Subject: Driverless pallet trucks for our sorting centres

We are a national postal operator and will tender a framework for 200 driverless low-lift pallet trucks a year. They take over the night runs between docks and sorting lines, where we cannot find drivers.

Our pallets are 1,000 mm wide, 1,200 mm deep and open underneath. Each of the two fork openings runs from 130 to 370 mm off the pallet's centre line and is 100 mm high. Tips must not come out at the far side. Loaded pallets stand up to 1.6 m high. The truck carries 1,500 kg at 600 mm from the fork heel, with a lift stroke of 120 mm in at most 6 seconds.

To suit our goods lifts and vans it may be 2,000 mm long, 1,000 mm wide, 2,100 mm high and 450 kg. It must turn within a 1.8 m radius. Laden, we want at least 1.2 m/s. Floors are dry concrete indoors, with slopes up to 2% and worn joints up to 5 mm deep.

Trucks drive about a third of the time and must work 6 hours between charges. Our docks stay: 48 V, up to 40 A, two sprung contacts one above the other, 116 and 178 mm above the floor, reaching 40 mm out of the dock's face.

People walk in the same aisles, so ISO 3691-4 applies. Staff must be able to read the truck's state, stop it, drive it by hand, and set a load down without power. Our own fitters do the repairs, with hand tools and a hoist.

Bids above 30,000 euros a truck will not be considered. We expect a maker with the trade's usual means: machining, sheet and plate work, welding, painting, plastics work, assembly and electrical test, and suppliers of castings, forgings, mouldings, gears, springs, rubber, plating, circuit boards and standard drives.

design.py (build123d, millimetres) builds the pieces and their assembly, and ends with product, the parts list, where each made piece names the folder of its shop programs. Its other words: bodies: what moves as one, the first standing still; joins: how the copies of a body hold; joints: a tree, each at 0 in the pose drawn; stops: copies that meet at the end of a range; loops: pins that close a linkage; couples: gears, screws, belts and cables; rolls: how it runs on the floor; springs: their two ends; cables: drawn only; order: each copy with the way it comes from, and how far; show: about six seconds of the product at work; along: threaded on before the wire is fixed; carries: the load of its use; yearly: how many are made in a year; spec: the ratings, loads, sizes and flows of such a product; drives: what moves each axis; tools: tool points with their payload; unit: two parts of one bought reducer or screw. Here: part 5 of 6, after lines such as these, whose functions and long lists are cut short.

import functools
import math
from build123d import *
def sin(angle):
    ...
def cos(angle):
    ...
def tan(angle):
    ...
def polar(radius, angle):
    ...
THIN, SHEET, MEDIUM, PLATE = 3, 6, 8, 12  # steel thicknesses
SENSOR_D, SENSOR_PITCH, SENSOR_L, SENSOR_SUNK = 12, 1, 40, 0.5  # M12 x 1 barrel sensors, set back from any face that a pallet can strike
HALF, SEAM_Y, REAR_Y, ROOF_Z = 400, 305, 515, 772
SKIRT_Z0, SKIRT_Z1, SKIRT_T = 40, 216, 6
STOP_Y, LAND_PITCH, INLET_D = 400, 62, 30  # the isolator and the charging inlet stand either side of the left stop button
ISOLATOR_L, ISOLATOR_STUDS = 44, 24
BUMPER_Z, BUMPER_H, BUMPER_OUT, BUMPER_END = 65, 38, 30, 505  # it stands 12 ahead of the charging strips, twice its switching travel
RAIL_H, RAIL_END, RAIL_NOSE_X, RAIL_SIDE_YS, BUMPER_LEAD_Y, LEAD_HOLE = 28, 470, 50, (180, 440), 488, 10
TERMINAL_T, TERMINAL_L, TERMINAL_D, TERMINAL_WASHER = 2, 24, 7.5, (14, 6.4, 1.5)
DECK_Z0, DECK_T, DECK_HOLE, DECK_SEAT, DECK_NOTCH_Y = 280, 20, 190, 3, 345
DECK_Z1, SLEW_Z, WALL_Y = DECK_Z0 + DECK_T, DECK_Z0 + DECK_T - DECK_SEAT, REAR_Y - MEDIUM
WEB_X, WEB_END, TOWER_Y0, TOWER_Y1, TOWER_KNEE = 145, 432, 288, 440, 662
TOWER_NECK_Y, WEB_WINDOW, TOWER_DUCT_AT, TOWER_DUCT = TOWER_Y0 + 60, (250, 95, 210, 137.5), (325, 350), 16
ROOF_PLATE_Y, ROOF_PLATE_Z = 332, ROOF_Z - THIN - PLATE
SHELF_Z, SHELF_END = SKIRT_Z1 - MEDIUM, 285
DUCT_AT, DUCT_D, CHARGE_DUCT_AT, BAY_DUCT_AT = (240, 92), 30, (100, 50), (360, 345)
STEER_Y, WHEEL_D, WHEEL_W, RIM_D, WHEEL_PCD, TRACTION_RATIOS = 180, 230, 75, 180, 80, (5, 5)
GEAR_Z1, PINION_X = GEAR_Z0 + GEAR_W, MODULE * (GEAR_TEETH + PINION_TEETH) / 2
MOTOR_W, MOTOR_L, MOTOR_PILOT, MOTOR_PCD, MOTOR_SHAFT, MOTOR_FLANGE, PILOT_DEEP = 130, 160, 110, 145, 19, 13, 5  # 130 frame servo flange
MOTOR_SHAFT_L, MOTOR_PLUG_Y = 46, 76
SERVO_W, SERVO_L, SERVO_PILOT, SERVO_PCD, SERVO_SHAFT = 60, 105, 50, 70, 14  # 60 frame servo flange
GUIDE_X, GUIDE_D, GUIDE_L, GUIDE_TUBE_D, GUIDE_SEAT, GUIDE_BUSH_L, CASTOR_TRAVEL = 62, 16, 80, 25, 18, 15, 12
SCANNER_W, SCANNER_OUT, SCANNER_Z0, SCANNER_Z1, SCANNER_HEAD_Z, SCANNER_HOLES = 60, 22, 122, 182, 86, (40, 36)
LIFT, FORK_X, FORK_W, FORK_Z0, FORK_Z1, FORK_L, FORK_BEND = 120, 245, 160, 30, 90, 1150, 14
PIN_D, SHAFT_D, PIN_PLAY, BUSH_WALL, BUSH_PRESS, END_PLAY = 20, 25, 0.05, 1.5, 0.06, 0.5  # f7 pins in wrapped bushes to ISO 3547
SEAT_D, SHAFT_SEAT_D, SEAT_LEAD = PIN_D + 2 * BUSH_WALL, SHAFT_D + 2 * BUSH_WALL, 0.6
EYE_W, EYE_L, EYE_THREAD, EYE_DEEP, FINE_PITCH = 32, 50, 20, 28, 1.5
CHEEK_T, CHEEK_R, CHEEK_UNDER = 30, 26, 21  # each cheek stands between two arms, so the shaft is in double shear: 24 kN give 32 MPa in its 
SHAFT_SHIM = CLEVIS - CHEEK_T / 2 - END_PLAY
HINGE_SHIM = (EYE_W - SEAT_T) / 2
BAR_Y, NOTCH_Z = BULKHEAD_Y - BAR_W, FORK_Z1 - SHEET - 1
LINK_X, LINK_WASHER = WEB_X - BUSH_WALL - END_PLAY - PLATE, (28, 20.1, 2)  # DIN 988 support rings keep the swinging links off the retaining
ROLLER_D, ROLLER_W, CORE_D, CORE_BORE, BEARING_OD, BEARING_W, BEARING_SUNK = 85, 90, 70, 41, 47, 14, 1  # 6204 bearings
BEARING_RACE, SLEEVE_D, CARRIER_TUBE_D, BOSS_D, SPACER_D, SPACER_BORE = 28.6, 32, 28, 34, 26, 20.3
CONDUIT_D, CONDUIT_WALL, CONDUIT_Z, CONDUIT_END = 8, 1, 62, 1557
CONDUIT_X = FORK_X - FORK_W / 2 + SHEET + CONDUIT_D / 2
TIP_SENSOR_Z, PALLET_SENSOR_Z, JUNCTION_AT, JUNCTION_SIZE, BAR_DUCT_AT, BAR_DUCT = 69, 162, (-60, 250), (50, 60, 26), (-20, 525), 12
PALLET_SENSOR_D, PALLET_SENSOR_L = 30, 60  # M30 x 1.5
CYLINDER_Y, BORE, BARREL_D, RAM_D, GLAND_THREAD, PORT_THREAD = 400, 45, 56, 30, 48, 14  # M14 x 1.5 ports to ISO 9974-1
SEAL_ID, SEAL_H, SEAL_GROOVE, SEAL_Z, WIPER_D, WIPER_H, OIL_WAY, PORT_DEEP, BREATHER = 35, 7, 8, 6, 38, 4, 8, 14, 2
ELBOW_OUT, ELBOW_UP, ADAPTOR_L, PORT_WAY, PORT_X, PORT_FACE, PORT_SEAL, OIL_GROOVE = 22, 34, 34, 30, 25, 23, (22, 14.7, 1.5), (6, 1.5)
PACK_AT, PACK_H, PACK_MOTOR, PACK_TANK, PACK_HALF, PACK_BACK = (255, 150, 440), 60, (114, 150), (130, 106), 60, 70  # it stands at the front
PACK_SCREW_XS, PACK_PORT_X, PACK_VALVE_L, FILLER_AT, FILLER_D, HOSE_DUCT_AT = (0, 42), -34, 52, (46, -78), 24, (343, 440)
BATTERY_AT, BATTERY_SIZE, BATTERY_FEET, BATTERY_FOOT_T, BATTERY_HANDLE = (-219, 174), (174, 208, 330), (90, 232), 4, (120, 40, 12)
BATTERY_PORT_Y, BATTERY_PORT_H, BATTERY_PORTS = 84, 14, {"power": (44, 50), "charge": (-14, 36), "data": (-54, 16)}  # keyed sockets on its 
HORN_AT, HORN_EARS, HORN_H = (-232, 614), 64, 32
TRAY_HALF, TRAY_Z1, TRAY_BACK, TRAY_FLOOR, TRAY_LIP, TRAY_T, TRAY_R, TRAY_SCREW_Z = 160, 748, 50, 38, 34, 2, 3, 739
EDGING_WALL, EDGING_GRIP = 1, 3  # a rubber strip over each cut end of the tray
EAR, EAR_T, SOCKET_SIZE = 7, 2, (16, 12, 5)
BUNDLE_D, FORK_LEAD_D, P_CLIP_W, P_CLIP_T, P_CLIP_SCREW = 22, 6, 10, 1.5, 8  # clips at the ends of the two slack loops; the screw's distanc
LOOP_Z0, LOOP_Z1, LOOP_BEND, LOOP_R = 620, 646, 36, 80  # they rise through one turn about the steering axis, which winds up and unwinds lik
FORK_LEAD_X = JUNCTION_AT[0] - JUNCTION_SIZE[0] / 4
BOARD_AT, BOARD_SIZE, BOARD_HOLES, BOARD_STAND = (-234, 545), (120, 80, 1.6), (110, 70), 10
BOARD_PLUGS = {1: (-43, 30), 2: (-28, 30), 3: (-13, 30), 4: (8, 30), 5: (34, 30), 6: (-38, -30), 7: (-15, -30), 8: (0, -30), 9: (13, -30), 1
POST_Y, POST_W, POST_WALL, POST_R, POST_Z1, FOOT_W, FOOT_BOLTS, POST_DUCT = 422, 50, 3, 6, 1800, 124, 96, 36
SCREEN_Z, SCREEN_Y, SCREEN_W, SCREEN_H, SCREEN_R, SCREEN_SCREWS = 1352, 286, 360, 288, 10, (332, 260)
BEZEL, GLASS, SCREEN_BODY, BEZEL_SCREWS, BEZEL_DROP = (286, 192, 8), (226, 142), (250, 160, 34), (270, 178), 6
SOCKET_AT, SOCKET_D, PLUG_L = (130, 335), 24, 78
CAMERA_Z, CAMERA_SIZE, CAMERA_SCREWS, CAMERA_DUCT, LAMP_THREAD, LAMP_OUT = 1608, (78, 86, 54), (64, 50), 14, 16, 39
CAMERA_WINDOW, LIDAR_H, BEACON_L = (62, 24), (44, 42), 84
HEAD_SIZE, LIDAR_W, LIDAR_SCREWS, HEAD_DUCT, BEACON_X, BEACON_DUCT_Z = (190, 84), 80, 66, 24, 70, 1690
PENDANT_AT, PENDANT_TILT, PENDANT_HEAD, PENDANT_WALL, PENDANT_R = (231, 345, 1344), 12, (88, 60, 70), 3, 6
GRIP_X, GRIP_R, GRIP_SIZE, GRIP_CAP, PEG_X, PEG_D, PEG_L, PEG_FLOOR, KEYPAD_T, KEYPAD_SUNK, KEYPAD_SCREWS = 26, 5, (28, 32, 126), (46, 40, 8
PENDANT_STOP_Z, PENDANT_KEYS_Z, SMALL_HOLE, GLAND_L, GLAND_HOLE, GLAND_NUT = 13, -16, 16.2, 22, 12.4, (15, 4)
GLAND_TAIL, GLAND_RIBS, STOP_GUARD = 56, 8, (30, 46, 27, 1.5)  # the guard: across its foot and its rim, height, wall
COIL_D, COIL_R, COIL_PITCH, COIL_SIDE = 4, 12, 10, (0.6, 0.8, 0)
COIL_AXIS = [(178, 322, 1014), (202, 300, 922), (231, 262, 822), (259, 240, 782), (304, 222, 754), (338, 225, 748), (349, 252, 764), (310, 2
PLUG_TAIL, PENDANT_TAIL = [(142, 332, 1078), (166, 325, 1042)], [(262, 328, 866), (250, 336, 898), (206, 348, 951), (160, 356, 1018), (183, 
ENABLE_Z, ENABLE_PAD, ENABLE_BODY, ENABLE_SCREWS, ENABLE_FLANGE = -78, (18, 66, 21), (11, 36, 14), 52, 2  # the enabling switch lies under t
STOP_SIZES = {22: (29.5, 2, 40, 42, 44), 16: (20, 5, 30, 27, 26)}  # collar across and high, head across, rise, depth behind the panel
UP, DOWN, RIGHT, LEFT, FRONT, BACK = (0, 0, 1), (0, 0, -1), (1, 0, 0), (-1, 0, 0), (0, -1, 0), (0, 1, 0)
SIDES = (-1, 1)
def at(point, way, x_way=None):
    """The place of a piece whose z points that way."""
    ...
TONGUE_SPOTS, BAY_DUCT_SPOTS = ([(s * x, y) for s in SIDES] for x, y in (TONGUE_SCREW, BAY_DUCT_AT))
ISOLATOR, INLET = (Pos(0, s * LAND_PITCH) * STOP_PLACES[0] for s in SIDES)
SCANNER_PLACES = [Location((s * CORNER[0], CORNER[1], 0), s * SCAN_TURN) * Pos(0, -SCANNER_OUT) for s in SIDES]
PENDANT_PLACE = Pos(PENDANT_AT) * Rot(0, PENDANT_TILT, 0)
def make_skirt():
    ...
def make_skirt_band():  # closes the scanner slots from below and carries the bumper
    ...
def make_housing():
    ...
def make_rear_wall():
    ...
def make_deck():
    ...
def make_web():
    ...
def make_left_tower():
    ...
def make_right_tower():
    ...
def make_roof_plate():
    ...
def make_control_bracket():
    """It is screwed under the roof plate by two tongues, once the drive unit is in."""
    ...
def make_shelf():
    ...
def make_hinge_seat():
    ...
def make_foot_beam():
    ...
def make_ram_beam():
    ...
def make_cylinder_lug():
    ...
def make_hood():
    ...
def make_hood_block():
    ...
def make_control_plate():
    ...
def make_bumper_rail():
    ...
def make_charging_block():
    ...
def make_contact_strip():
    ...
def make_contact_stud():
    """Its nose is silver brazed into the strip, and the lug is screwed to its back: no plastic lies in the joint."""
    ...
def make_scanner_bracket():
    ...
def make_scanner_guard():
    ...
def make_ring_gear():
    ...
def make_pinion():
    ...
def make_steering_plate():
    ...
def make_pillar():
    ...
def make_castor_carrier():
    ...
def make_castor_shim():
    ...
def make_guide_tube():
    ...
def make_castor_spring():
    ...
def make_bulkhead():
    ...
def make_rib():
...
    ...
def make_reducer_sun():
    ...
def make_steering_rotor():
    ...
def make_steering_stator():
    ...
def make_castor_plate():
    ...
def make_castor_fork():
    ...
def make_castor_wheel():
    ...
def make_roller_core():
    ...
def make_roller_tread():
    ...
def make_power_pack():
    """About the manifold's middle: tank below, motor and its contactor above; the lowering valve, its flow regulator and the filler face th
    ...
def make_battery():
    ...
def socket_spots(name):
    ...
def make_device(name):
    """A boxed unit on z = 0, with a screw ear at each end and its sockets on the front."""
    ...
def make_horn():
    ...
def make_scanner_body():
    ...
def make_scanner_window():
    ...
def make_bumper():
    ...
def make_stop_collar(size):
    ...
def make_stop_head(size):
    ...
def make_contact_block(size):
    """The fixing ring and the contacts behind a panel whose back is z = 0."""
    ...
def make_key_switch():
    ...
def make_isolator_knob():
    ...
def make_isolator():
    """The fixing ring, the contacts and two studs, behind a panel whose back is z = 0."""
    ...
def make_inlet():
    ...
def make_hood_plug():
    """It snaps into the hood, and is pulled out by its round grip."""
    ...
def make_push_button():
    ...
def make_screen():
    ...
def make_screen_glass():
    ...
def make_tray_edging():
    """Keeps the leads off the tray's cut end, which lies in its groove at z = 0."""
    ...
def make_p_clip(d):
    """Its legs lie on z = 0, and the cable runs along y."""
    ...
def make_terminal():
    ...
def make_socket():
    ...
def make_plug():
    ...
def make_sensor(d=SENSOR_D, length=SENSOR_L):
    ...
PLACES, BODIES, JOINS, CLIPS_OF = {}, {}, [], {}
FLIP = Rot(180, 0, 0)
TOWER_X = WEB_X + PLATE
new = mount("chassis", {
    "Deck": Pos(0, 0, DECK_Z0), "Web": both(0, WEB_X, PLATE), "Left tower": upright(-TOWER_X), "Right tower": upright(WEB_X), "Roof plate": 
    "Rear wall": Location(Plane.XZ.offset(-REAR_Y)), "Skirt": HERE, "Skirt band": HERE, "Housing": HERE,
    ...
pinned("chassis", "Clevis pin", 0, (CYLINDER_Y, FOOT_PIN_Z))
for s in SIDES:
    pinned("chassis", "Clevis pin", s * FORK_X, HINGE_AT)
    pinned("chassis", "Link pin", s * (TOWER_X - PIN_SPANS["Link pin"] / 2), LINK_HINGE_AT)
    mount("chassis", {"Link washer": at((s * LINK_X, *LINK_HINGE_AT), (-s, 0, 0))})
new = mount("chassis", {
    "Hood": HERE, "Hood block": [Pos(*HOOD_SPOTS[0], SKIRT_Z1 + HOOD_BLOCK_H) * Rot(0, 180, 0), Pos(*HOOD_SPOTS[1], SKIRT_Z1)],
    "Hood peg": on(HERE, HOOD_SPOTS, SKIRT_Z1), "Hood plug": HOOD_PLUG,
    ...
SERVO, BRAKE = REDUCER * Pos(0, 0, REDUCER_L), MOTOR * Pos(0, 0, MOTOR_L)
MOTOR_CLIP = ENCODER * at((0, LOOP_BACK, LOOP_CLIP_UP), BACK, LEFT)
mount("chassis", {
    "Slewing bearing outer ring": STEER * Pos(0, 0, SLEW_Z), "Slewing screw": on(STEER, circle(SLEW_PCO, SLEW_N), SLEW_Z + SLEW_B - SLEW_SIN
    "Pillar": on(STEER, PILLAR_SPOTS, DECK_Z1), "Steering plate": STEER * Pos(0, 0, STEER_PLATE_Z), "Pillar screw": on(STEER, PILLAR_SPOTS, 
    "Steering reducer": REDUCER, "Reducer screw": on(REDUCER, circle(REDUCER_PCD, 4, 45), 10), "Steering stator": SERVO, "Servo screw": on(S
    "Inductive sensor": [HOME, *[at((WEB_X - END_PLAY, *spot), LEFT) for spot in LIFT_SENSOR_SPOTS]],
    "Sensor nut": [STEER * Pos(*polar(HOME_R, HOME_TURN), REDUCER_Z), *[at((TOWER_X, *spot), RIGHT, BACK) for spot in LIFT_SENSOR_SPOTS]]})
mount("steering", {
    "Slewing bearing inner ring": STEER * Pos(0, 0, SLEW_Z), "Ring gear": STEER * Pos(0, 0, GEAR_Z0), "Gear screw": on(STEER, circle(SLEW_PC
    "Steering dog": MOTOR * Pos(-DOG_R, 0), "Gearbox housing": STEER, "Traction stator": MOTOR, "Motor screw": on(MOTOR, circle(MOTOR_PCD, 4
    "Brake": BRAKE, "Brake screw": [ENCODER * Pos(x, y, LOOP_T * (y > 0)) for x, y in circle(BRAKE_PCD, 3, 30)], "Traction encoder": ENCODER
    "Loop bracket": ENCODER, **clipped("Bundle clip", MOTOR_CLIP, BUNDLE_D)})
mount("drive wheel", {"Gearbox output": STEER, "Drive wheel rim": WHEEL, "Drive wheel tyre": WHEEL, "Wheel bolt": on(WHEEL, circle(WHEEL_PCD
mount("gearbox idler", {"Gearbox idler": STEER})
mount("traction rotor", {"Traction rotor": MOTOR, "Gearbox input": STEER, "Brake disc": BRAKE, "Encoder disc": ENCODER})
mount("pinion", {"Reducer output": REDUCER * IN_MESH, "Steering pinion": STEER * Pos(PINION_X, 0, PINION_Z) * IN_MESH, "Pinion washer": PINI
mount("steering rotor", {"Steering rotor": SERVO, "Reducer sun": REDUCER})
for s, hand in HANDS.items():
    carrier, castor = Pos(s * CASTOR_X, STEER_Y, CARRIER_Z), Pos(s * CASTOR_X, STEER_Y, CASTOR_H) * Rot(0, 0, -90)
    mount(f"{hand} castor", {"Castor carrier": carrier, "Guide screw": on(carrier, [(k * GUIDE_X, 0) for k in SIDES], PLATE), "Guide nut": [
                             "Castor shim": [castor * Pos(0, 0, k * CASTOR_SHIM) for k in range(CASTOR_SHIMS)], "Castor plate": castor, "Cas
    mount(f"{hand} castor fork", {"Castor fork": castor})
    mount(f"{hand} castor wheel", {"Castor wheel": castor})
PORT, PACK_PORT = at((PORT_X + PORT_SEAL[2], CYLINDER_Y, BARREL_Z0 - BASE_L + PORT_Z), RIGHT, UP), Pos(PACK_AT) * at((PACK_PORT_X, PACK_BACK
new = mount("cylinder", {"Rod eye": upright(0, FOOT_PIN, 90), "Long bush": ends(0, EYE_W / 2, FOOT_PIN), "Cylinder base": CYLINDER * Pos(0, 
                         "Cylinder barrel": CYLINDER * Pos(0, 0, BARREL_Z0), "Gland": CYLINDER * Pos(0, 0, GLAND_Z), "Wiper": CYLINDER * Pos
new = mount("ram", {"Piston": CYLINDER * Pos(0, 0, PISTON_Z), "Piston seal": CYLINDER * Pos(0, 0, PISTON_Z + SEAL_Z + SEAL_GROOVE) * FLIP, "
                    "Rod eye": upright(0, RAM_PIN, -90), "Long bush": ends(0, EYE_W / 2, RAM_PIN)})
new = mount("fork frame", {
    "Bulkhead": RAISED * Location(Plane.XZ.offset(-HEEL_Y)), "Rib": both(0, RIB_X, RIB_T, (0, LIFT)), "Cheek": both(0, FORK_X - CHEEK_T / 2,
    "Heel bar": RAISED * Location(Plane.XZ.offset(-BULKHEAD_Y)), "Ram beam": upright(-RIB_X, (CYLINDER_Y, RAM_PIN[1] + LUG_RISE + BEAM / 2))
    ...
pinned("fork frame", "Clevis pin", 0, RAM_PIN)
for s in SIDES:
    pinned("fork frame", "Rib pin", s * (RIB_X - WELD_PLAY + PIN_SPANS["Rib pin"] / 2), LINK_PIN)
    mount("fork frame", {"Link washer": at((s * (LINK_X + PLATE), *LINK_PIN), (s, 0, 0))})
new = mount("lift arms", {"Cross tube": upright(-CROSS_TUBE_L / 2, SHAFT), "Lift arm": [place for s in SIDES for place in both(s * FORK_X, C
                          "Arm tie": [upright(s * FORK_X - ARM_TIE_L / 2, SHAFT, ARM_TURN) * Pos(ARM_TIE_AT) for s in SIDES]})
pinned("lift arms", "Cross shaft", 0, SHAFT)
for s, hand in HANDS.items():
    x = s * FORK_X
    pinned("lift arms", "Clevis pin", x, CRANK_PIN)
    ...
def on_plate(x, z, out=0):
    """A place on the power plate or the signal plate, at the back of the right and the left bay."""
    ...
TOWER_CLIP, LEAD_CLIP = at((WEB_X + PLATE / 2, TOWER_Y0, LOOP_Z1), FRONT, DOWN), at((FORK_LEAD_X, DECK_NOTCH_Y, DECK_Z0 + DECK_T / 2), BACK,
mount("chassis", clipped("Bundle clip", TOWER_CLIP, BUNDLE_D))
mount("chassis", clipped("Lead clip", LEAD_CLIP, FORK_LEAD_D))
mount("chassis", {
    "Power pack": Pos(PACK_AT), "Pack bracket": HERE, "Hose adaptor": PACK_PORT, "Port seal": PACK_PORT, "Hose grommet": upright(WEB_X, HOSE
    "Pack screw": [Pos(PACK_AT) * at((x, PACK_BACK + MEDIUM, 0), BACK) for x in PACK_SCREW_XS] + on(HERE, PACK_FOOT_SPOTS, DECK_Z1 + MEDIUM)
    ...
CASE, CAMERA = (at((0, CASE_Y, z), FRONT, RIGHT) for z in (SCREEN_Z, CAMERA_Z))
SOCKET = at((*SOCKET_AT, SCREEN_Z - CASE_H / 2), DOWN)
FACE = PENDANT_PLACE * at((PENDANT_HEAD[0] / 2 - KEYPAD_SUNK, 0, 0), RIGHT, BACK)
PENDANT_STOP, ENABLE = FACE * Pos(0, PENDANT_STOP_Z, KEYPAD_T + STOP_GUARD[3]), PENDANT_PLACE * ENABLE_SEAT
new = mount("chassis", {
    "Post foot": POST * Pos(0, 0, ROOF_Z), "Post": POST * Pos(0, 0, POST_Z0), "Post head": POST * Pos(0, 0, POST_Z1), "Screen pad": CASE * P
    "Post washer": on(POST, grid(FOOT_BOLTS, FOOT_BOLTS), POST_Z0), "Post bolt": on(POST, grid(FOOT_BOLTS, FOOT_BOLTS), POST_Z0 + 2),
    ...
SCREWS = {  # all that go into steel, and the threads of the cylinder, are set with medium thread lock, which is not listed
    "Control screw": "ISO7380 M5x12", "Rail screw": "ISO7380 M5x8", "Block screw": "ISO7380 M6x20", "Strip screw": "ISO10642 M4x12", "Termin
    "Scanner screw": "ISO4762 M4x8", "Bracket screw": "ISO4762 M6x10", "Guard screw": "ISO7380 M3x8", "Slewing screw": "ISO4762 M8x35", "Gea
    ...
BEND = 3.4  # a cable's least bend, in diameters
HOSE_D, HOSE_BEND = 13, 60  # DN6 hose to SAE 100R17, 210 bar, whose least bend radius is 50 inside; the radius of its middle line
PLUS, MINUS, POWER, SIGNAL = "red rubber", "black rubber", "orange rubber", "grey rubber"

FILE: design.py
def run(d, *points, body="chassis", radius=None):
    """A fixed run of cable through its corners. A place at either end is a terminal, which it leaves along that place's z."""
    lead = lambda p: [p.position, (p * Pos(0, 0, (BEND + 0.4) * d)).position] if isinstance(p, Location) else [Vector(p)]
    points = [*lead(points[0]), *map(Vector, points[1:-1]), *lead(points[-1])[::-1]]
    ways = [(b - a).normalized() for a, b in zip(points, points[1:])]
    marks = [(points[0], ways[0])]
    for corner, before, after in zip(points[1:], ways, ways[1:]):
        if (back := (radius or BEND * d) * tan(before.get_angle(after) / 2)) > 0.1:
            marks += [(corner - before * back, before), (corner + after * back, after)]
    return [[body, list(point), list(way)] for point, way in [*marks, (points[-1], ways[-1])]]


def cable(d, finish, *points, body="chassis", moving=None, radius=None):
    """With moving, a body and its points, the cable begins on that body and hangs free from there to its own first point."""
    return {"d": d, "finish": finish, "through": (run(d, *moving[1:], body=moving[0]) if moving else []) + run(d, *points, body=body, radius=radius)}


def socket(name, number):
    return PLACES[name][0] * Pos(socket_spots(name)[number - 1]) * Pos(0, 0, SOCKET_SIZE[2])


def board_plug(number):
    return PLACES["IO board"][0] * Pos(*BOARD_PLUGS[number], BOARD_SIZE[2])


def behind(name, number, deep):
    return PLACES[name][number - 1] * Pos(0, 0, -deep) * FLIP


def battery_port(name, x=0):
    return PLACES["Battery"][0] * Pos(BATTERY_PORTS[name][0] + x, BATTERY_PORT_Y, BATTERY_SIZE[2] + BATTERY_PORT_H)


def isolator_stud(s):
    return PLACES["Isolator"][0] * Pos(s * ISOLATOR_STUDS / 2, 0, -ISOLATOR_L - 8) * FLIP


def motor_lead(d, finish, terminal, spot, *points):
    """From its terminal up through the motor's clip, once round the steering axis and on through the tower's clip, at that spot in the bundle."""
    (x, y), rise, clip_y = spot, LOOP_Z1 - LOOP_Z0, TOWER_Y0 - BUNDLE_D / 2 - P_CLIP_T
    riser = [((terminal[0], MOTOR_PLUG_Y + terminal[1], GEAR_Z1 + MOTOR_L - 4), UP), ((x, MOTOR_PLUG_Y + y, MOTOR_CLIP.position.Z - P_CLIP_W), UP),
             ((x, MOTOR_PLUG_Y + y, LOOP_Z0 - LOOP_BEND), UP), ((LOOP_BEND, MOTOR_PLUG_Y + y, LOOP_Z0 - x), RIGHT)]
    turns = [((*polar(LOOP_R + y, turn), LOOP_Z0 + share * rise - x), (sin(turn), -cos(turn), 0)) for turn, share in ((10, 0), (-35, 0.1), (-160, 0.9), (-210, 1), (-260, 1))]
    loop = [["steering" if k < len(riser) + 2 else "chassis", list(Vector(point) + (0, STEER_Y, 0)), list(way)] for k, (point, way) in enumerate(riser + turns)]
    return {"d": d, "finish": finish, "through": loop + run(d, (WEB_X - P_CLIP_W, clip_y + y, LOOP_Z1 - x), (TOWER_X + (BEND + 0.4) * d, clip_y + y, LOOP_Z1 - x), *points)}


def tip_lead(s):
    """Through the conduit and the heel bar, along the bar's front, back under its arch and up through it."""
    x, y, z, front = BAR_DUCT_AT[0] + 2.2 * s, BAR_DUCT_AT[1], CONDUIT_Z + LIFT, BAR_Y - 12
    return behind("Tip sensor", 1 + (s > 0), SENSOR_L), (s * CONDUIT_X, CONDUIT_END + 12, z), (s * CONDUIT_X, front, z), (x + 25 * s, front, z), (x, y, z), (x, y, DECK_Z0)


def in_tray(lane, layer, way=1):
    """Along the tray, to the right or with way -1 to the left; lanes count from the front and layers from the floor."""
    return [(s * way * (TRAY_HALF + 25), TOWER_NECK_Y - TRAY_T - TRAY_FLOOR + 10.5 * lane, TRAY_Z1 - TRAY_BACK + EDGING_WALL + 1.5 + 9.5 * layer) for s in SIDES]


def through(duct, dx, dy, low=DECK_Z0 - 16, high=DECK_Z1 + 18):
    """Up through a grommet, that far off its middle."""
    return [(duct[0] + dx, duct[1] + dy, z) for z in (low, high)]


def scanner_lead(s):
    """From a scanner's top up through its shelf."""
    return SCANNER_PLACES[s > 0] * Pos(0, 0, SCANNER_Z1), (s * (DUCT_AT[0] + 60), DUCT_AT[1] - 32, SHELF_Z - 12), (s * DUCT_AT[0], DUCT_AT[1], SHELF_Z - 12), (s * DUCT_AT[0], DUCT_AT[1], SKIRT_Z1 + 22)


def charging_lead(s):
    """From a stud's terminal up through the deck."""
    x, y = CHARGE_DUCT_AT[0] - 4.5 * s, CHARGE_DUCT_AT[1] + 2 * s
    return PLACES["Ring terminal"][s > 0] * at((TERMINAL_L, 0, TERMINAL_D / 2), RIGHT), (x, y, SKIRT_Z1 + 18 * s), (x, y, DECK_Z1 + 24)


def from_case(x):
    """From the screen's case into the post, and down it."""
    return (x, POST_Y - 9, SCREEN_Z), (x, POST_Y - 9, POST_END - 7 - x)


def pendant_lead(s):
    """One of the two from the pendant's socket."""
    start, x = Pos(0, 3 * s) * behind("Pendant socket", 1, 12), 7 * (s > 0)
    return start, (SOCKET_AT[0], SOCKET_AT[1] + 3 * s, SCREEN_Z - 50), (x, SOCKET_AT[1] + 20 + 4 * s, SCREEN_Z), *from_case(x)


def coiled_cable():
    axis = Edge.make_spline([Vector(p) for p in COIL_AXIS])
    count, coil = 4 * round(axis.length / COIL_PITCH), []
    for k in range(count + 1):
        ahead = axis % (k / count)
        across = ahead.cross(Vector(COIL_SIDE)).normalized()
        out = across * cos(90 * k) + ahead.cross(across) * sin(90 * k)
        coil.append(["chassis", list(axis @ (k / count) + out * COIL_R), list((ahead.cross(out) * 2 * math.pi * COIL_R + ahead * COIL_PITCH).normalized())])
    inside = [(PENDANT_PLACE * Pos(GRIP_X, y, z)).position for y, z in ((0, -PENDANT_HEAD[2] / 2 - GRIP_SIZE[2] - GLAND_L - GLAND_TAIL - 24), (0, -PENDANT_HEAD[2]), (-4, 0))]
    return {"d": COIL_D, "finish": MINUS, "through": run(COIL_D, SOCKET * Pos(0, 0, PLUG_L), *PLUG_TAIL) + coil + run(COIL_D, *PENDANT_TAIL, *inside)}


CONTACTS, PACK_TOP = STOP_SIZES[22][4], PACK_AT[2] + PACK_H / 2 + PACK_MOTOR[1]
PACK_CONTACTOR, PACK_VALVE = Pos(PACK_AT) * Pos(0, 80, 140), Pos(PACK_AT) * Pos(0, -PACK_HALF - PACK_VALVE_L / 2, 18)
POST_END, HOSE_X = ROOF_PLATE_Z - 26, PORT.position.X + ELBOW_OUT

# Rails
#   48 V, 150 A fuse in the battery: its plug, the isolator, the main fuse block. Every return ends on the minus bar, and that on the battery's plug
#   48 V, 125 A fuse: main contactor, then the traction drive (peak 110 A, 16 mm2 a phase) and the branch fuses: 40 A for the pump (25 A), 20 A for the steering drive (peak 15 A)
#     the precharge relay bridges the open contactor with 47 ohm, 1 A, for a second before that closes
#   48 V, 50 A fuse: nose strips and charging contactor, 40 A; the strips are dead until the board closes it, and its auxiliary contact reports a weld
#   48 V, 30 A: the charging inlet goes straight to the battery's own fused port, so it revives a flat battery; its pilot pin makes the BMS shut the power plug off
#   24 V, 8 A: converter on the 10 A fuse and the minus bar, switched on by the key; controller, IO board, safety controller, and through that the logic of both drives
#   24 V safe: the safety controller's outputs feed brake, both channels of torque off, main contactor, precharge, start lamp and the scanners' three pairs of field inputs; its relay, by board J2, the pump and the lowering valve
# Safety
#   it reads speed, direction and steering angle from both encoders, and the mode key, and picks the scanners' field set: long at 1.4 m/s, short at 0.3, a gap for the charger at 0.05
#   no scanner looks along the forks, so fork first it holds the truck to a safely limited 0.3 m/s (ISO 3691-4), with horn and beacon on, and stops it if it goes faster
#     both tip sensors are its inputs too: from 0.3 m/s the laden truck stands within 60 mm, a fifth of their range; the fork sensors' signals go on from it to the board
#   by hand it gives torque and the pump's 24 V only while both channels of the pendant's enabling switch are in their middle position, and holds 0.3 m/s both ways; the keys only choose the motion
#   a scanner brakes by the motor, then takes torque off and drops the brake; the stop buttons and the bumper open the main contactor too, and the start button resets them
#   the brake's coil has no freewheel diode: its varistor and the output's clamp drop it in 30 ms. 300 N m stop the laden truck from 1.4 m/s nose first in 0.75 m, and hold it on 13 %
# Consumers
#   traction motor and encoder: traction drive; steering motor with its encoder, and home sensor: steering drive
#   safety controller: brake, stop buttons, pendant's stop and enabling switch, bumper, scanners, fork sensors by the junction box, start button with its lamp, mode key, main contactor with its auxiliary contact, precharge relay
#   board: pendant's six keys J4; lift sensors J5; pump contactor and lowering valve J6; charging contactor J7; horn J8; beacon J9; tip and pallet sensors, from the safety controller, J10
#   controller: screen, camera, lidar, aerial, battery data, Ethernet to the safety controller; CAN to board J3, and to the traction drive and on to the steering drive
CABLES = [
    cable(HOSE_D, MINUS, at((HOSE_X, CYLINDER_Y, DECK_Z1 + 20), UP), *[(x, *HOSE_DUCT_AT) for x in (HOSE_X, PACK_PORT.position.X)], PACK_PORT * Pos(0, 0, ADAPTOR_L),
          moving=("cylinder", PORT * at((ELBOW_UP, 0, ELBOW_OUT), RIGHT), (HOSE_X, CYLINDER_Y, DECK_Z1 - 36)), radius=HOSE_BEND),  # hydraulic hose
    motor_lead(8, POWER, (12, 5), (6.6, 2.1), (173, 420, 519), socket("Traction drive", 1)),  # traction motor, three phases
    motor_lead(8, POWER, (0, 5), (0, 6.9), (213, 312, 569), (245, 397, 516), socket("Traction drive", 2)),
    motor_lead(8, POWER, (-12, 5), (-6.6, 2.1), (232, 334, 598), (235, 423, 526), socket("Traction drive", 3)),
    motor_lead(6, SIGNAL, (7, -7), (4.4, -6), (196, 305, 577), socket("Traction drive", 4)),  # traction encoder
    motor_lead(5, SIGNAL, (-7, -7), (-4.6, -6.4), (226, 302, 744), *in_tray(2, 3, -1), (-218, 352, 698), (-249, 385, 580), socket("Safety controller", 3)),  # brake
    cable(6, SIGNAL, LEAD_CLIP * at((0, -DECK_T / 2, FORK_LEAD_D / 2 + P_CLIP_T), BACK), (-87, 342, 321), *[(x, *TOWER_DUCT_AT) for x in (25 - WEB_X, -25 - TOWER_X)], socket("Safety controller", 17),
          moving=("fork frame", socket("Junction box", 3), (FORK_LEAD_X, 486, 325))),  # fork sensors
    cable(5, SIGNAL, socket("Safety controller", 18), (-297, 402, 375), board_plug(10)),
    cable(8, PLUS, battery_port("power", -12), (-211, 288, 671), isolator_stud(-1)),  # battery plus
    cable(8, PLUS, isolator_stud(1), *in_tray(1, 0), (271, 293, 629), socket("Main fuse", 1)),
    cable(8, MINUS, battery_port("power", 12), (-191, 216, 702), (-215, 272, 718), *in_tray(0, 0), (206, 312, 698), (219, 338, 680), socket("Minus bar", 1)),  # battery minus
    cable(9, POWER, INLET * Pos(0, 0, -24) * FLIP, battery_port("charge")),  # charging inlet: plus, minus and pilot
    cable(8, PLUS, *charging_lead(1), (180, 146, 423), (185, 236, 461), socket("Charging contactor", 3)),  # charging plus
    cable(8, PLUS, socket("Charging contactor", 2), (271, 410, 507), socket("Main fuse", 3)),
    cable(8, MINUS, *charging_lead(-1), (173, 129, 451), (175, 296, 567), (248, 362, 625), socket("Minus bar", 3)),  # charging minus
    cable(8, PLUS, socket("Main fuse", 4), (311, 412, 459), socket("Main contactor", 1)),
    cable(8, PLUS, socket("Main contactor", 6), socket("Traction drive", 12)),  # traction plus
    cable(8, MINUS, socket("Minus bar", 6), (252, 414, 497), socket("Traction drive", 6)),  # traction minus

    cable(8, PLUS, socket("Main contactor", 2), (332, 415, 492), socket("Branch fuses", 3)),
    cable(4, PLUS, socket("Main contactor", 3), (319, 427, 387), (309, 435, 389), socket("Precharge relay", 1)),  # precharge, from stud to stud
    cable(4, PLUS, socket("Precharge relay", 2), (329, 428, 371), socket("Main contactor", 4)),
    cable(5, PLUS, socket("Branch fuses", 2), socket("Steering drive", 4)),  # steering plus
    cable(5, MINUS, socket("Minus bar", 5), (219, 446, 620), socket("Steering drive", 2)),  # steering minus
    cable(7, PLUS, socket("Branch fuses", 1), PACK_CONTACTOR * Pos(12, 0)),  # pump plus
    cable(7, MINUS, socket("Minus bar", 2), (230, 394, 690), (246, 320, 678), Pos(*PACK_AT[:2], PACK_TOP)),  # pump minus
    cable(7, POWER, socket("Steering drive", 1), (163, 285, 597), SERVO * Pos(0, 0, SERVO_L)),  # steering motor and encoder
    cable(4, PLUS, socket("Main fuse", 2), (217, 342, 701), *in_tray(1, 3, -1), socket("Converter", 1)),  # converter plus
    cable(4, MINUS, socket("Minus bar", 4), (238, 398, 694), (233, 345, 719), *in_tray(0, 3, -1), socket("Converter", 2)),  # converter minus
    cable(5, POWER, socket("Converter", 5), (-352, 409, 476), socket("Safety controller", 1)),  # 24 V, two cores each
    cable(4, POWER, socket("Converter", 6), (-282, 440, 477), socket("Controller", 1)),
    cable(5, POWER, socket("Converter", 4), (-296, 445, 550), board_plug(1)),
    cable(5, POWER, socket("Safety controller", 2), (-324, 409, 474), board_plug(2)),  # 24 V safe
    cable(6, SIGNAL, socket("Traction drive", 7), (207, 377, 528), (216, 310, 701), *in_tray(0, 1, -1), (-201, 317, 696), socket("Safety controller", 6)),  # each drive's logic supply, torque off and encoder output
    cable(6, SIGNAL, socket("Steering drive", 3), (209, 345, 673), *in_tray(1, 1, -1), (-256, 341, 657), (-290, 339, 543), (-303, 374, 404), socket("Safety controller", 9)),
    cable(5, SIGNAL, socket("Main contactor", 5), (214, 302, 705), *in_tray(0, 2, -1), (-201, 308, 705), socket("Safety controller", 12)),  # main contactor's coil and auxiliary contact
    cable(4, SIGNAL, socket("Precharge relay", 3), (225, 316, 699), *in_tray(1, 2, -1), (-220, 354, 671), socket("Safety controller", 11)),  # precharge coil
    cable(5, SIGNAL, *scanner_lead(-1), *through(BAY_DUCT_SPOTS[0], 0, -5), socket("Safety controller", 16)),  # scanners: supply, both outputs and the choice of field
    cable(5, SIGNAL, *scanner_lead(1), *through(BAY_DUCT_SPOTS[1], 0, 0), (284, 365, 677), (233, 345, 726), *in_tray(2, 2, -1), (-212, 355, 638), socket("Safety controller", 14)),
    cable(4, SIGNAL, at((-HALF, BUMPER_LEAD_Y, BUMPER_Z), RIGHT), *through(BAY_DUCT_SPOTS[0], 0, 5), (-368, 362, 324), socket("Safety controller", 13)),  # bumper
    cable(4, SIGNAL, behind("Stop contacts", 1, CONTACTS), (-284, 406, 607), socket("Safety controller", 4)),  # stop buttons
    cable(4, SIGNAL, behind("Stop contacts", 2, CONTACTS), (232, 382, 680), *in_tray(3, 3, -1), (-283, 378, 527), socket("Safety controller", 5)),
    cable(4, SIGNAL, *pendant_lead(-1), (-160, 454, 661), (-272, 422, 502), socket("Safety controller", 8)),  # pendant's stop and enabling switch, two channels each
    cable(4, SIGNAL, *pendant_lead(1), (-133, 441, 672), board_plug(4)),  # pendant's keys
    cable(4, SIGNAL, behind("Start contacts", 1, CONTACTS), (-159, 283, 632), socket("Safety controller", 7)),  # start button
    cable(4, SIGNAL, behind("Key contacts", 1, CONTACTS), (-208, 298, 622), socket("Safety controller", 10)),  # mode key
    cable(4, SIGNAL, behind("Key contacts", 2, CONTACTS), (-159, 329, 675), socket("Converter", 3)),  # power key
    cable(5, SIGNAL, socket("Safety controller", 15), (-287, 409, 371), socket("Controller", 7)),  # Ethernet
    cable(4, SIGNAL, socket("Traction drive", 5), (201, 354, 657), *in_tray(2, 1, -1), (-217, 339, 586), socket("Controller", 10)),  # CAN
    cable(4, SIGNAL, socket("Traction drive", 8), (229, 435, 469), socket("Steering drive", 6)),
    cable(4, SIGNAL, socket("Controller", 3), (-266, 440, 452), board_plug(3)),
    cable(4, SIGNAL, battery_port("data"), (-272, 280, 658), (-272, 395, 511), socket("Controller", 5)),  # battery data
    cable(5, SIGNAL, behind("Touch screen", 1, SCREEN_BODY[2]) * Pos(-7, -BEZEL_DROP), *from_case(-7), (-153, 447, 673), socket("Controller", 2)),  # screen
    cable(5, SIGNAL, CAMERA * FLIP, (0, POST_Y, CAMERA_Z), (0, POST_Y, POST_END - 20), (-144, 456, 661), (-169, 461, 624), (-217, 435, 475), socket("Controller", 4)),  # camera
    cable(5, SIGNAL, Pos(0, POST_Y + 8, POST_Z1 + MEDIUM) * FLIP, (0, POST_Y + 8, POST_END - 30), (-143, 471, 657), (-189, 445, 518), socket("Controller", 6)),  # lidar
    cable(4, SIGNAL, PLACES["Aerial"][0] * Pos(0, 0, BEACON_L), (-BEACON_X, POST_Y, BEACON_DUCT_Z), (-9, POST_Y, BEACON_DUCT_Z), (-9, POST_Y, POST_END - 10), (-143, 462, 665), socket("Controller", 8)),  # aerial
    cable(4, SIGNAL, PLACES["Beacon"][0] * Pos(0, 0, BEACON_L), (BEACON_X, POST_Y, BEACON_DUCT_Z), (9, POST_Y, BEACON_DUCT_Z), (9, POST_Y, POST_END - 40), (-135, 472, 655), board_plug(9)),  # beacon
    cable(4, SIGNAL, behind("Inductive sensor", 1, SENSOR_L), (161, 283, 475), (187, 392, 522), socket("Steering drive", 5)),  # home sensor
    cable(4, SIGNAL, behind("Inductive sensor", 2, SENSOR_L), *in_tray(3, 0, -1), (-171, 355, 655), board_plug(5) * Pos(-2.5, 0)),  # lift sensors, both in one plug
    cable(4, SIGNAL, behind("Inductive sensor", 3, SENSOR_L), (198, 400, 599), *in_tray(3, 1, -1), (-190, 433, 617), board_plug(5) * Pos(2.5, 0)),
    cable(5, SIGNAL, PACK_CONTACTOR * Pos(-12, 0), (259, 344, 708), *in_tray(3, 2, -1), board_plug(6)),  # pump contactor and lowering valve
    cable(4, SIGNAL, PACK_VALVE, (198, 119, 544), (190, 158, 576), (204, 189, 591), PACK_CONTACTOR * Pos(-12, -10)),  # on to the valve's coil
    cable(5, SIGNAL, socket("Charging contactor", 1), (285, 410, 530), (214, 344, 652), *in_tray(2, 0, -1), (-211, 414, 580), board_plug(7)),  # charging contactor's coil and auxiliary contact
    cable(4, SIGNAL, on_plate(*HORN_AT, HORN_H), (-232, 455, 595), board_plug(8)),  # horn
    cable(4, SIGNAL, *tip_lead(-1), (-64, 495, 368), socket("Junction box", 1), body="fork frame"),  # tip sensors
    cable(4, SIGNAL, *tip_lead(1), (-44, 495, 368), socket("Junction box", 2), body="fork frame"),
    cable(4, SIGNAL, behind("Pallet sensor", 1, PALLET_SENSOR_L), (-21, 479, 315), socket("Junction box", 4), body="fork frame"),  # pallet sensor
    cable(2, SIGNAL, FACE * Pos(0, PENDANT_KEYS_Z, KEYPAD_T) * FLIP, *[(PENDANT_PLACE * Pos(GRIP_X - 6, 5, z)).position for z in (PENDANT_KEYS_Z, 0)]),  # keypad
    cable(2.5, SIGNAL, ENABLE * at((0, ENABLE_BODY[1] / 2, 2 - ENABLE_BODY[2]), BACK), *[(PENDANT_PLACE * Pos(GRIP_X, y, z)).position for y, z in ((9, -PENDANT_HEAD[2] / 2), (0, 0))]),  # enabling switch
    coiled_cable()]

if __name__ == "__main__":
    assembly = Compound(children=[
        *[place * make_deck() for place in PLACES["Deck"]],  # Deck
        *[place * make_web() for place in PLACES["Web"]],  # Web
        *[place * make_left_tower() for place in PLACES["Left tower"]],  # Left tower
        *[place * make_right_tower() for place in PLACES["Right tower"]],  # Right tower
        *[place * make_roof_plate() for place in PLACES["Roof plate"]],  # Roof plate
        *[place * make_control_bracket() for place in PLACES["Control bracket"]],  # Control bracket
        *[place * make_rear_wall() for place in PLACES["Rear wall"]],  # Rear wall
        *[place * make_skirt() for place in PLACES["Skirt"]],  # Skirt
        *[place * make_skirt_band() for place in PLACES["Skirt band"]],  # Skirt band
        *[place * make_housing() for place in PLACES["Housing"]],  # Housing
        *[place * make_shelf() for place in PLACES["Shelf"]],  # Shelf
        *[place * make_hinge_seat() for place in PLACES["Hinge seat"]],  # Hinge seat
        *[place * make_foot_beam() for place in PLACES["Foot beam"]],  # Foot beam
        *[place * make_cylinder_lug() for place in PLACES["Cylinder lug"]],  # Cylinder lug
        *[place * make_eye_bolt() for place in PLACES["Eye bolt"]],  # Eye bolt
        *[place * make_screw(SCREWS["Tongue screw"]) for place in PLACES["Tongue screw"]],  # Tongue screw
        *[place * make_hood() for place in PLACES["Hood"]],  # Hood
        *[place * make_hood_block() for place in PLACES["Hood block"]],  # Hood block
        *[place * make_hood_peg() for place in PLACES["Hood peg"]],  # Hood peg
        *[place * make_hood_plug() for place in PLACES["Hood plug"]],  # Hood plug
        *[place * make_control_plate() for place in PLACES["Control plate"]],  # Control plate
        *[place * make_screw(SCREWS["Control screw"]) for place in PLACES["Control screw"]],  # Control screw
        *[place * make_push_button() for place in PLACES["Start button"]],  # Start button
        *[place * make_contact_block(22) for place in PLACES["Start contacts"]],  # Start contacts
        *[place * make_key_switch() for place in PLACES["Key switch"]],  # Key switch
        *[place * make_contact_block(22) for place in PLACES["Key contacts"]],  # Key contacts
        *[place * make_stop_collar(22) for place in PLACES["Stop button"]],  # Stop button
        *[place * make_stop_head(22) for place in PLACES["Stop button head"]],  # Stop button head
        *[place * make_contact_block(22) for place in PLACES["Stop contacts"]],  # Stop contacts
        *[place * make_isolator_knob() for place in PLACES["Isolator knob"]],  # Isolator knob
        *[place * make_isolator() for place in PLACES["Isolator"]],  # Isolator
        *[place * make_inlet() for place in PLACES["Charging inlet"]],  # Charging inlet
        *[place * make_nut(INLET_D, 35, 6) for place in PLACES["Inlet nut"]],  # Inlet nut
        *[place * make_bumper_rail() for place in PLACES["Bumper rail"]],  # Bumper rail
        *[place * make_screw(SCREWS["Rail screw"]) for place in PLACES["Rail screw"]],  # Rail screw
        *[place * make_bumper() for place in PLACES["Bumper"]],  # Bumper
        *[place * make_charging_block() for place in PLACES["Charging block"]],  # Charging block
        *[place * make_block_sleeve() for place in PLACES["Block sleeve"]],  # Block sleeve
        *[place * make_screw(SCREWS["Block screw"]) for place in PLACES["Block screw"]],  # Block screw
        *[place * make_contact_strip() for place in PLACES["Contact strip"]],  # Contact strip
        *[place * make_screw(SCREWS["Strip screw"]) for place in PLACES["Strip screw"]],  # Strip screw
        *[place * make_contact_stud() for place in PLACES["Contact stud"]],  # Contact stud
        *[place * make_terminal() for place in PLACES["Ring terminal"]],  # Ring terminal
        *[place * make_ring(*TERMINAL_WASHER) for place in PLACES["Terminal washer"]],  # Terminal washer
        *[place * make_screw(SCREWS["Terminal screw"]) for place in PLACES["Terminal screw"]],  # Terminal screw
        *[place * make_scanner_body() for place in PLACES["Safety scanner"]],  # Safety scanner
        *[place * make_scanner_window() for place in PLACES["Scanner window"]],  # Scanner window
        *[place * make_scanner_bracket() for place in PLACES["Scanner bracket"]],  # Scanner bracket
        *[place * make_screw(SCREWS["Scanner screw"]) for place in PLACES["Scanner screw"]],  # Scanner screw
        *[place * make_screw(SCREWS["Bracket screw"]) for place in PLACES["Bracket screw"]],  # Bracket screw
        *[place * make_scanner_guard() for place in PLACES["Scanner guard"]],  # Scanner guard
        *[place * make_screw(SCREWS["Guard screw"]) for place in PLACES["Guard screw"]],  # Guard screw
        *[place * make_slew_outer() for place in PLACES["Slewing bearing outer ring"]],  # Slewing bearing outer ring
        *[place * make_slew_inner() for place in PLACES["Slewing bearing inner ring"]],  # Slewing bearing inner ring
        *[place * make_screw(SCREWS["Slewing screw"]) for place in PLACES["Slewing screw"]],  # Slewing screw
        *[place * make_ring_gear() for place in PLACES["Ring gear"]],  # Ring gear
        *[place * make_screw(SCREWS["Gear screw"]) for place in PLACES["Gear screw"]],  # Gear screw
        *[place * make_screw(SCREWS["Steering dog"]) for place in PLACES["Steering dog"]],  # Steering dog
        *[place * make_gearbox_housing() for place in PLACES["Gearbox housing"]],  # Gearbox housing
        *[place * make_gearbox_input() for place in PLACES["Gearbox input"]],  # Gearbox input
        *[place * make_gearbox_idler() for place in PLACES["Gearbox idler"]],  # Gearbox idler
        *[place * make_gearbox_output() for place in PLACES["Gearbox output"]],  # Gearbox output
        *[place * make_wheel_rim() for place in PLACES["Drive wheel rim"]],  # Drive wheel rim
        *[place * make_wheel_tyre() for place in PLACES["Drive wheel tyre"]],  # Drive wheel tyre
        *[place * make_screw(SCREWS["Wheel bolt"]) for place in PLACES["Wheel bolt"]],  # Wheel bolt
        *[place * make_traction_stator() for place in PLACES["Traction stator"]],  # Traction stator
        *[place * make_traction_rotor() for place in PLACES["Traction rotor"]],  # Traction rotor
        *[place * make_screw(SCREWS["Motor screw"]) for place in PLACES["Motor screw"]],  # Motor screw
        *[place * make_brake_body() for place in PLACES["Brake"]],  # Brake
        *[place * make_brake_disc() for place in PLACES["Brake disc"]],  # Brake disc
        *[place * make_screw(SCREWS["Brake screw"]) for place in PLACES["Brake screw"]],  # Brake screw
        *[place * make_encoder_body() for place in PLACES["Traction encoder"]],  # Traction encoder
        *[place * make_encoder_disc() for place in PLACES["Encoder disc"]],  # Encoder disc
        *[place * make_screw(SCREWS["Encoder screw"]) for place in PLACES["Encoder screw"]],  # Encoder screw
        *[place * make_loop_bracket() for place in PLACES["Loop bracket"]],  # Loop bracket
        *[place * make_pillar() for place in PLACES["Pillar"]],  # Pillar
        *[place * make_steering_plate() for place in PLACES["Steering plate"]],  # Steering plate
        *[place * make_screw(SCREWS["Pillar screw"]) for place in PLACES["Pillar screw"]],  # Pillar screw
        *[place * make_reducer_housing() for place in PLACES["Steering reducer"]],  # Steering reducer
        *[place * make_reducer_output() for place in PLACES["Reducer output"]],  # Reducer output
        *[place * make_reducer_sun() for place in PLACES["Reducer sun"]],  # Reducer sun
        *[place * make_screw(SCREWS["Reducer screw"]) for place in PLACES["Reducer screw"]],  # Reducer screw
        *[place * make_steering_stator() for place in PLACES["Steering stator"]],  # Steering stator
        *[place * make_steering_rotor() for place in PLACES["Steering rotor"]],  # Steering rotor
        *[place * make_screw(SCREWS["Servo screw"]) for place in PLACES["Servo screw"]],  # Servo screw
        *[place * make_pinion() for place in PLACES["Steering pinion"]],  # Steering pinion
        *[place * make_ring(25, 6.4, 1.5) for place in PLACES["Pinion washer"]],  # Pinion washer
        *[place * make_screw(SCREWS["Pinion screw"]) for place in PLACES["Pinion screw"]],  # Pinion screw
        *[place * make_sensor() for place in PLACES["Inductive sensor"]],  # Inductive sensor
        *[place * make_nut(SENSOR_D, 18, 6) for place in PLACES["Sensor nut"]],  # Sensor nut
        *[place * make_castor_carrier() for place in PLACES["Castor carrier"]],  # Castor carrier
        *[place * make_castor_shim() for place in PLACES["Castor shim"]],  # Castor shim
        *[place * make_guide_tube() for place in PLACES["Guide tube"]],  # Guide tube
        *[place * make_ring(GUIDE_SEAT + BUSH_PRESS, GUIDE_D, GUIDE_BUSH_L, -GUIDE_BUSH_L) for place in PLACES["Guide bush"]],  # Guide bush
        *[place * make_nut(12, 18, 6) for place in PLACES["Guide nut"]],  # Guide nut
        *[place * make_guide_screw() for place in PLACES["Guide screw"]],  # Guide screw
        *[place * make_castor_spring() for place in PLACES["Castor spring"]],  # Castor spring
        *[place * make_castor_plate() for place in PLACES["Castor plate"]],  # Castor plate
        *[place * make_castor_fork() for place in PLACES["Castor fork"]],  # Castor fork
        *[place * make_castor_wheel() for place in PLACES["Castor wheel"]],  # Castor wheel
        *[place * make_screw(SCREWS["Castor bolt"]) for place in PLACES["Castor bolt"]],  # Castor bolt
        *[place * make_cylinder_base() for place in PLACES["Cylinder base"]],  # Cylinder base
        *[place * make_barrel() for place in PLACES["Cylinder barrel"]],  # Cylinder barrel
        *[place * make_gland() for place in PLACES["Gland"]],  # Gland
        *[place * make_ring(WIPER_D, RAM_D, WIPER_H) for place in PLACES["Wiper"]],  # Wiper
        *[place * make_elbow() for place in PLACES["Hose elbow"]],  # Hose elbow
        *[place * make_adaptor() for place in PLACES["Hose adaptor"]],  # Hose adaptor
        *[place * make_ring(*PORT_SEAL, -PORT_SEAL[2]) for place in PLACES["Port seal"]],  # Port seal
        *[place * make_piston() for place in PLACES["Piston"]],  # Piston
        *[place * make_piston_seal() for place in PLACES["Piston seal"]],  # Piston seal
        *[place * make_ram() for place in PLACES["Ram"]],  # Ram
        *[place * make_rod_eye() for place in PLACES["Rod eye"]],  # Rod eye
        *[place * make_bulkhead() for place in PLACES["Bulkhead"]],  # Bulkhead
        *[place * make_rib() for place in PLACES["Rib"]],  # Rib
        *[place * make_cheek() for place in PLACES["Cheek"]],  # Cheek
        *[place * make_heel_bar() for place in PLACES["Heel bar"]],  # Heel bar
        *[place * make_ram_beam() for place in PLACES["Ram beam"]],  # Ram beam
        *[place * make_fork_channel() for place in PLACES["Fork channel"]],  # Fork channel
        *[place * make_left_tip_side() for place in PLACES["Left tip side"]],  # Left tip side
        *[place * make_right_tip_side() for place in PLACES["Right tip side"]],  # Right tip side
        *[place * make_tip_top() for place in PLACES["Tip top"]],  # Tip top
        *[place * make_tip_nose() for place in PLACES["Tip nose"]],  # Tip nose
        *[place * make_pivot_boss() for place in PLACES["Pivot boss"]],  # Pivot boss
        *[place * make_conduit() for place in PLACES["Conduit"]],  # Conduit
        *[place * make_sensor() for place in PLACES["Tip sensor"]],  # Tip sensor
        *[place * make_sensor(PALLET_SENSOR_D, PALLET_SENSOR_L) for place in PLACES["Pallet sensor"]],  # Pallet sensor
        *[place * make_nut(PALLET_SENSOR_D, 36, 5) for place in PLACES["Pallet sensor nut"]],  # Pallet sensor nut
        *[place * make_pallet_flap() for place in PLACES["Pallet flap"]],  # Pallet flap
        *[place * make_screw(SCREWS["Flap screw"]) for place in PLACES["Flap screw"]],  # Flap screw
        *[place * make_device("Junction box") for place in PLACES["Junction box"]],  # Junction box
        *[place * make_screw(SCREWS["Junction screw"]) for place in PLACES["Junction screw"]],  # Junction screw
        *[place * make_cross_tube() for place in PLACES["Cross tube"]],  # Cross tube
        *[place * make_lift_arm() for place in PLACES["Lift arm"]],  # Lift arm
        *[place * make_arm_tie() for place in PLACES["Arm tie"]],  # Arm tie
        *[place * make_upper_link() for place in PLACES["Upper link"]],  # Upper link
        *[place * make_push_rod() for place in PLACES["Push rod"]],  # Push rod
        *[place * make_nut(EYE_THREAD, 30, 10) for place in PLACES["Rod nut"]],  # Rod nut
        *[place * make_rod_sleeve() for place in PLACES["Rod sleeve"]],  # Rod sleeve
        *[place * make_carrier_plate() for place in PLACES["Carrier plate"]],  # Carrier plate
        *[place * make_carrier_tube() for place in PLACES["Carrier tube"]],  # Carrier tube
        *[place * make_roller_core() for place in PLACES["Roller core"]],  # Roller core
        *[place * make_roller_tread() for place in PLACES["Roller tread"]],  # Roller tread
        *[place * make_ring(BEARING_OD, BEARING_RACE + 2 * RUN, BEARING_W) for place in PLACES["Bearing outer ring"]],  # Bearing outer ring
        *[place * make_ring(BEARING_RACE, PIN_D, BEARING_W) for place in PLACES["Bearing inner ring"]],  # Bearing inner ring
        *[place * make_bearing_sleeve() for place in PLACES["Bearing sleeve"]],  # Bearing sleeve
        *[place * make_roller_spacer() for place in PLACES["Roller spacer"]],  # Roller spacer
        *[place * make_clevis_pin() for place in PLACES["Clevis pin"]],  # Clevis pin
        *[place * make_link_pin() for place in PLACES["Link pin"]],  # Link pin
        *[place * make_rib_pin() for place in PLACES["Rib pin"]],  # Rib pin
        *[place * make_carrier_pin() for place in PLACES["Carrier pin"]],  # Carrier pin
        *[place * make_fork_pin() for place in PLACES["Fork pin"]],  # Fork pin
        *[place * make_spring_pin_pin() for place in PLACES["Spring pin"]],  # Spring pin
        *[place * make_cross_shaft() for place in PLACES["Cross shaft"]],  # Cross shaft
        *[place * make_bush(PIN_D, 16.5) for place in PLACES["Long bush"]],  # Long bush
        *[place * make_bush(PIN_D, 11.5) for place in PLACES["Short bush"]],  # Short bush
        *[place * make_ring(SHAFT_SEAT_D + BUSH_PRESS, SHAFT_D, CHEEK_T) for place in PLACES["Shaft bush"]],  # Shaft bush
        *[place * make_ring(28, PIN_D + 0.1, HINGE_SHIM) for place in PLACES["Hinge shims"]],  # Hinge shims
        *[place * make_ring(*LINK_WASHER) for place in PLACES["Link washer"]],  # Link washer
        *[place * make_ring(35, SHAFT_D + 0.1, SHAFT_SHIM) for place in PLACES["Shaft shims"]],  # Shaft shims
        *[place * make_circlip(PIN_D) for place in PLACES["Pin circlip"]],  # Pin circlip
        *[place * make_circlip(SHAFT_D) for place in PLACES["Shaft circlip"]],  # Shaft circlip
        *[place * make_power_pack() for place in PLACES["Power pack"]],  # Power pack
        *[place * make_pack_bracket() for place in PLACES["Pack bracket"]],  # Pack bracket
        *[place * make_screw(SCREWS["Pack screw"]) for place in PLACES["Pack screw"]],  # Pack screw
        *[place * make_battery() for place in PLACES["Battery"]],  # Battery
        *[place * make_screw(SCREWS["Battery screw"]) for place in PLACES["Battery screw"]],  # Battery screw
        *[place * make_signal_plate() for place in PLACES["Signal plate"]],  # Signal plate
        *[place * make_power_plate() for place in PLACES["Power plate"]],  # Power plate
        *[place * make_screw(SCREWS["Plate screw"]) for place in PLACES["Plate screw"]],  # Plate screw
        *[place * make_cable_tray() for place in PLACES["Cable tray"]],  # Cable tray
        *[place * make_screw(SCREWS["Tray screw"]) for place in PLACES["Tray screw"]],  # Tray screw
        *[place * make_tray_edging() for place in PLACES["Tray edging"]],  # Tray edging
        *[place * make_device("Traction drive") for place in PLACES["Traction drive"]],  # Traction drive
        *[place * make_device("Steering drive") for place in PLACES["Steering drive"]],  # Steering drive
        *[place * make_device("Main contactor") for place in PLACES["Main contactor"]],  # Main contactor
        *[place * make_device("Charging contactor") for place in PLACES["Charging contactor"]],  # Charging contactor
        *[place * make_device("Main fuse") for place in PLACES["Main fuse"]],  # Main fuse
        *[place * make_device("Branch fuses") for place in PLACES["Branch fuses"]],  # Branch fuses
        *[place * make_device("Minus bar") for place in PLACES["Minus bar"]],  # Minus bar
        *[place * make_device("Precharge relay") for place in PLACES["Precharge relay"]],  # Precharge relay
        *[place * make_device("Controller") for place in PLACES["Controller"]],  # Controller
        *[place * make_device("Safety controller") for place in PLACES["Safety controller"]],  # Safety controller
        *[place * make_device("Converter") for place in PLACES["Converter"]],  # Converter

        *[place * make_screw(SCREWS["Device screw"]) for place in PLACES["Device screw"]],  # Device screw
        *[place * make_standoff() for place in PLACES["Standoff"]],  # Standoff
        *[place * make_io_board() for place in PLACES["IO board"]],  # IO board
        *[place * make_screw(SCREWS["Board screw"]) for place in PLACES["Board screw"]],  # Board screw
        *[place * make_horn() for place in PLACES["Horn"]],  # Horn
        *[place * make_screw(SCREWS["Horn screw"]) for place in PLACES["Horn screw"]],  # Horn screw
        *[place * make_p_clip(BUNDLE_D) for place in PLACES["Bundle clip"]],  # Bundle clip
        *[place * make_p_clip(FORK_LEAD_D) for place in PLACES["Lead clip"]],  # Lead clip
        *[place * make_screw(SCREWS["Clip screw"]) for place in PLACES["Clip screw"]],  # Clip screw
        *[place * make_post_foot() for place in PLACES["Post foot"]],  # Post foot
        *[place * make_post() for place in PLACES["Post"]],  # Post
        *[place * make_post_head() for place in PLACES["Post head"]],  # Post head
        *[place * make_screen_pad() for place in PLACES["Screen pad"]],  # Screen pad
        *[place * make_camera_pad() for place in PLACES["Camera pad"]],  # Camera pad
        *[place * make_ring(20, 10.5, 2) for place in PLACES["Post washer"]],  # Post washer
        *[place * make_screw(SCREWS["Post bolt"]) for place in PLACES["Post bolt"]],  # Post bolt
        *[place * make_screen_case() for place in PLACES["Screen case"]],  # Screen case
        *[place * make_corner_tab() for place in PLACES["Corner tab"]],  # Corner tab
        *[place * make_screw(SCREWS["Case screw"]) for place in PLACES["Case screw"]],  # Case screw
        *[place * make_screen_front() for place in PLACES["Screen front"]],  # Screen front
        *[place * make_screw(SCREWS["Front screw"]) for place in PLACES["Front screw"]],  # Front screw
        *[place * make_screen() for place in PLACES["Touch screen"]],  # Touch screen
        *[place * make_screen_glass() for place in PLACES["Screen glass"]],  # Screen glass
        *[place * make_screw(SCREWS["Screen screw"]) for place in PLACES["Screen screw"]],  # Screen screw
        *[place * make_socket() for place in PLACES["Pendant socket"]],  # Pendant socket
        *[place * make_nut(SOCKET_D, 30, 4) for place in PLACES["Socket nut"]],  # Socket nut
        *[place * make_plug() for place in PLACES["Pendant plug"]],  # Pendant plug
        *[place * make_pendant_holder() for place in PLACES["Pendant holder"]],  # Pendant holder
        *[place * make_ring(5, 4, 8, -8) for place in PLACES["Holder insert"]],  # Holder insert
        *[place * make_screw(SCREWS["Holder screw"]) for place in PLACES["Holder screw"]],  # Holder screw
        *[place * make_pendant_shell() for place in PLACES["Pendant shell"]],  # Pendant shell
        *[place * make_pendant_face() for place in PLACES["Pendant face"]],  # Pendant face
        *[place * make_screw(SCREWS["Pendant screw"]) for place in PLACES["Pendant screw"]],  # Pendant screw
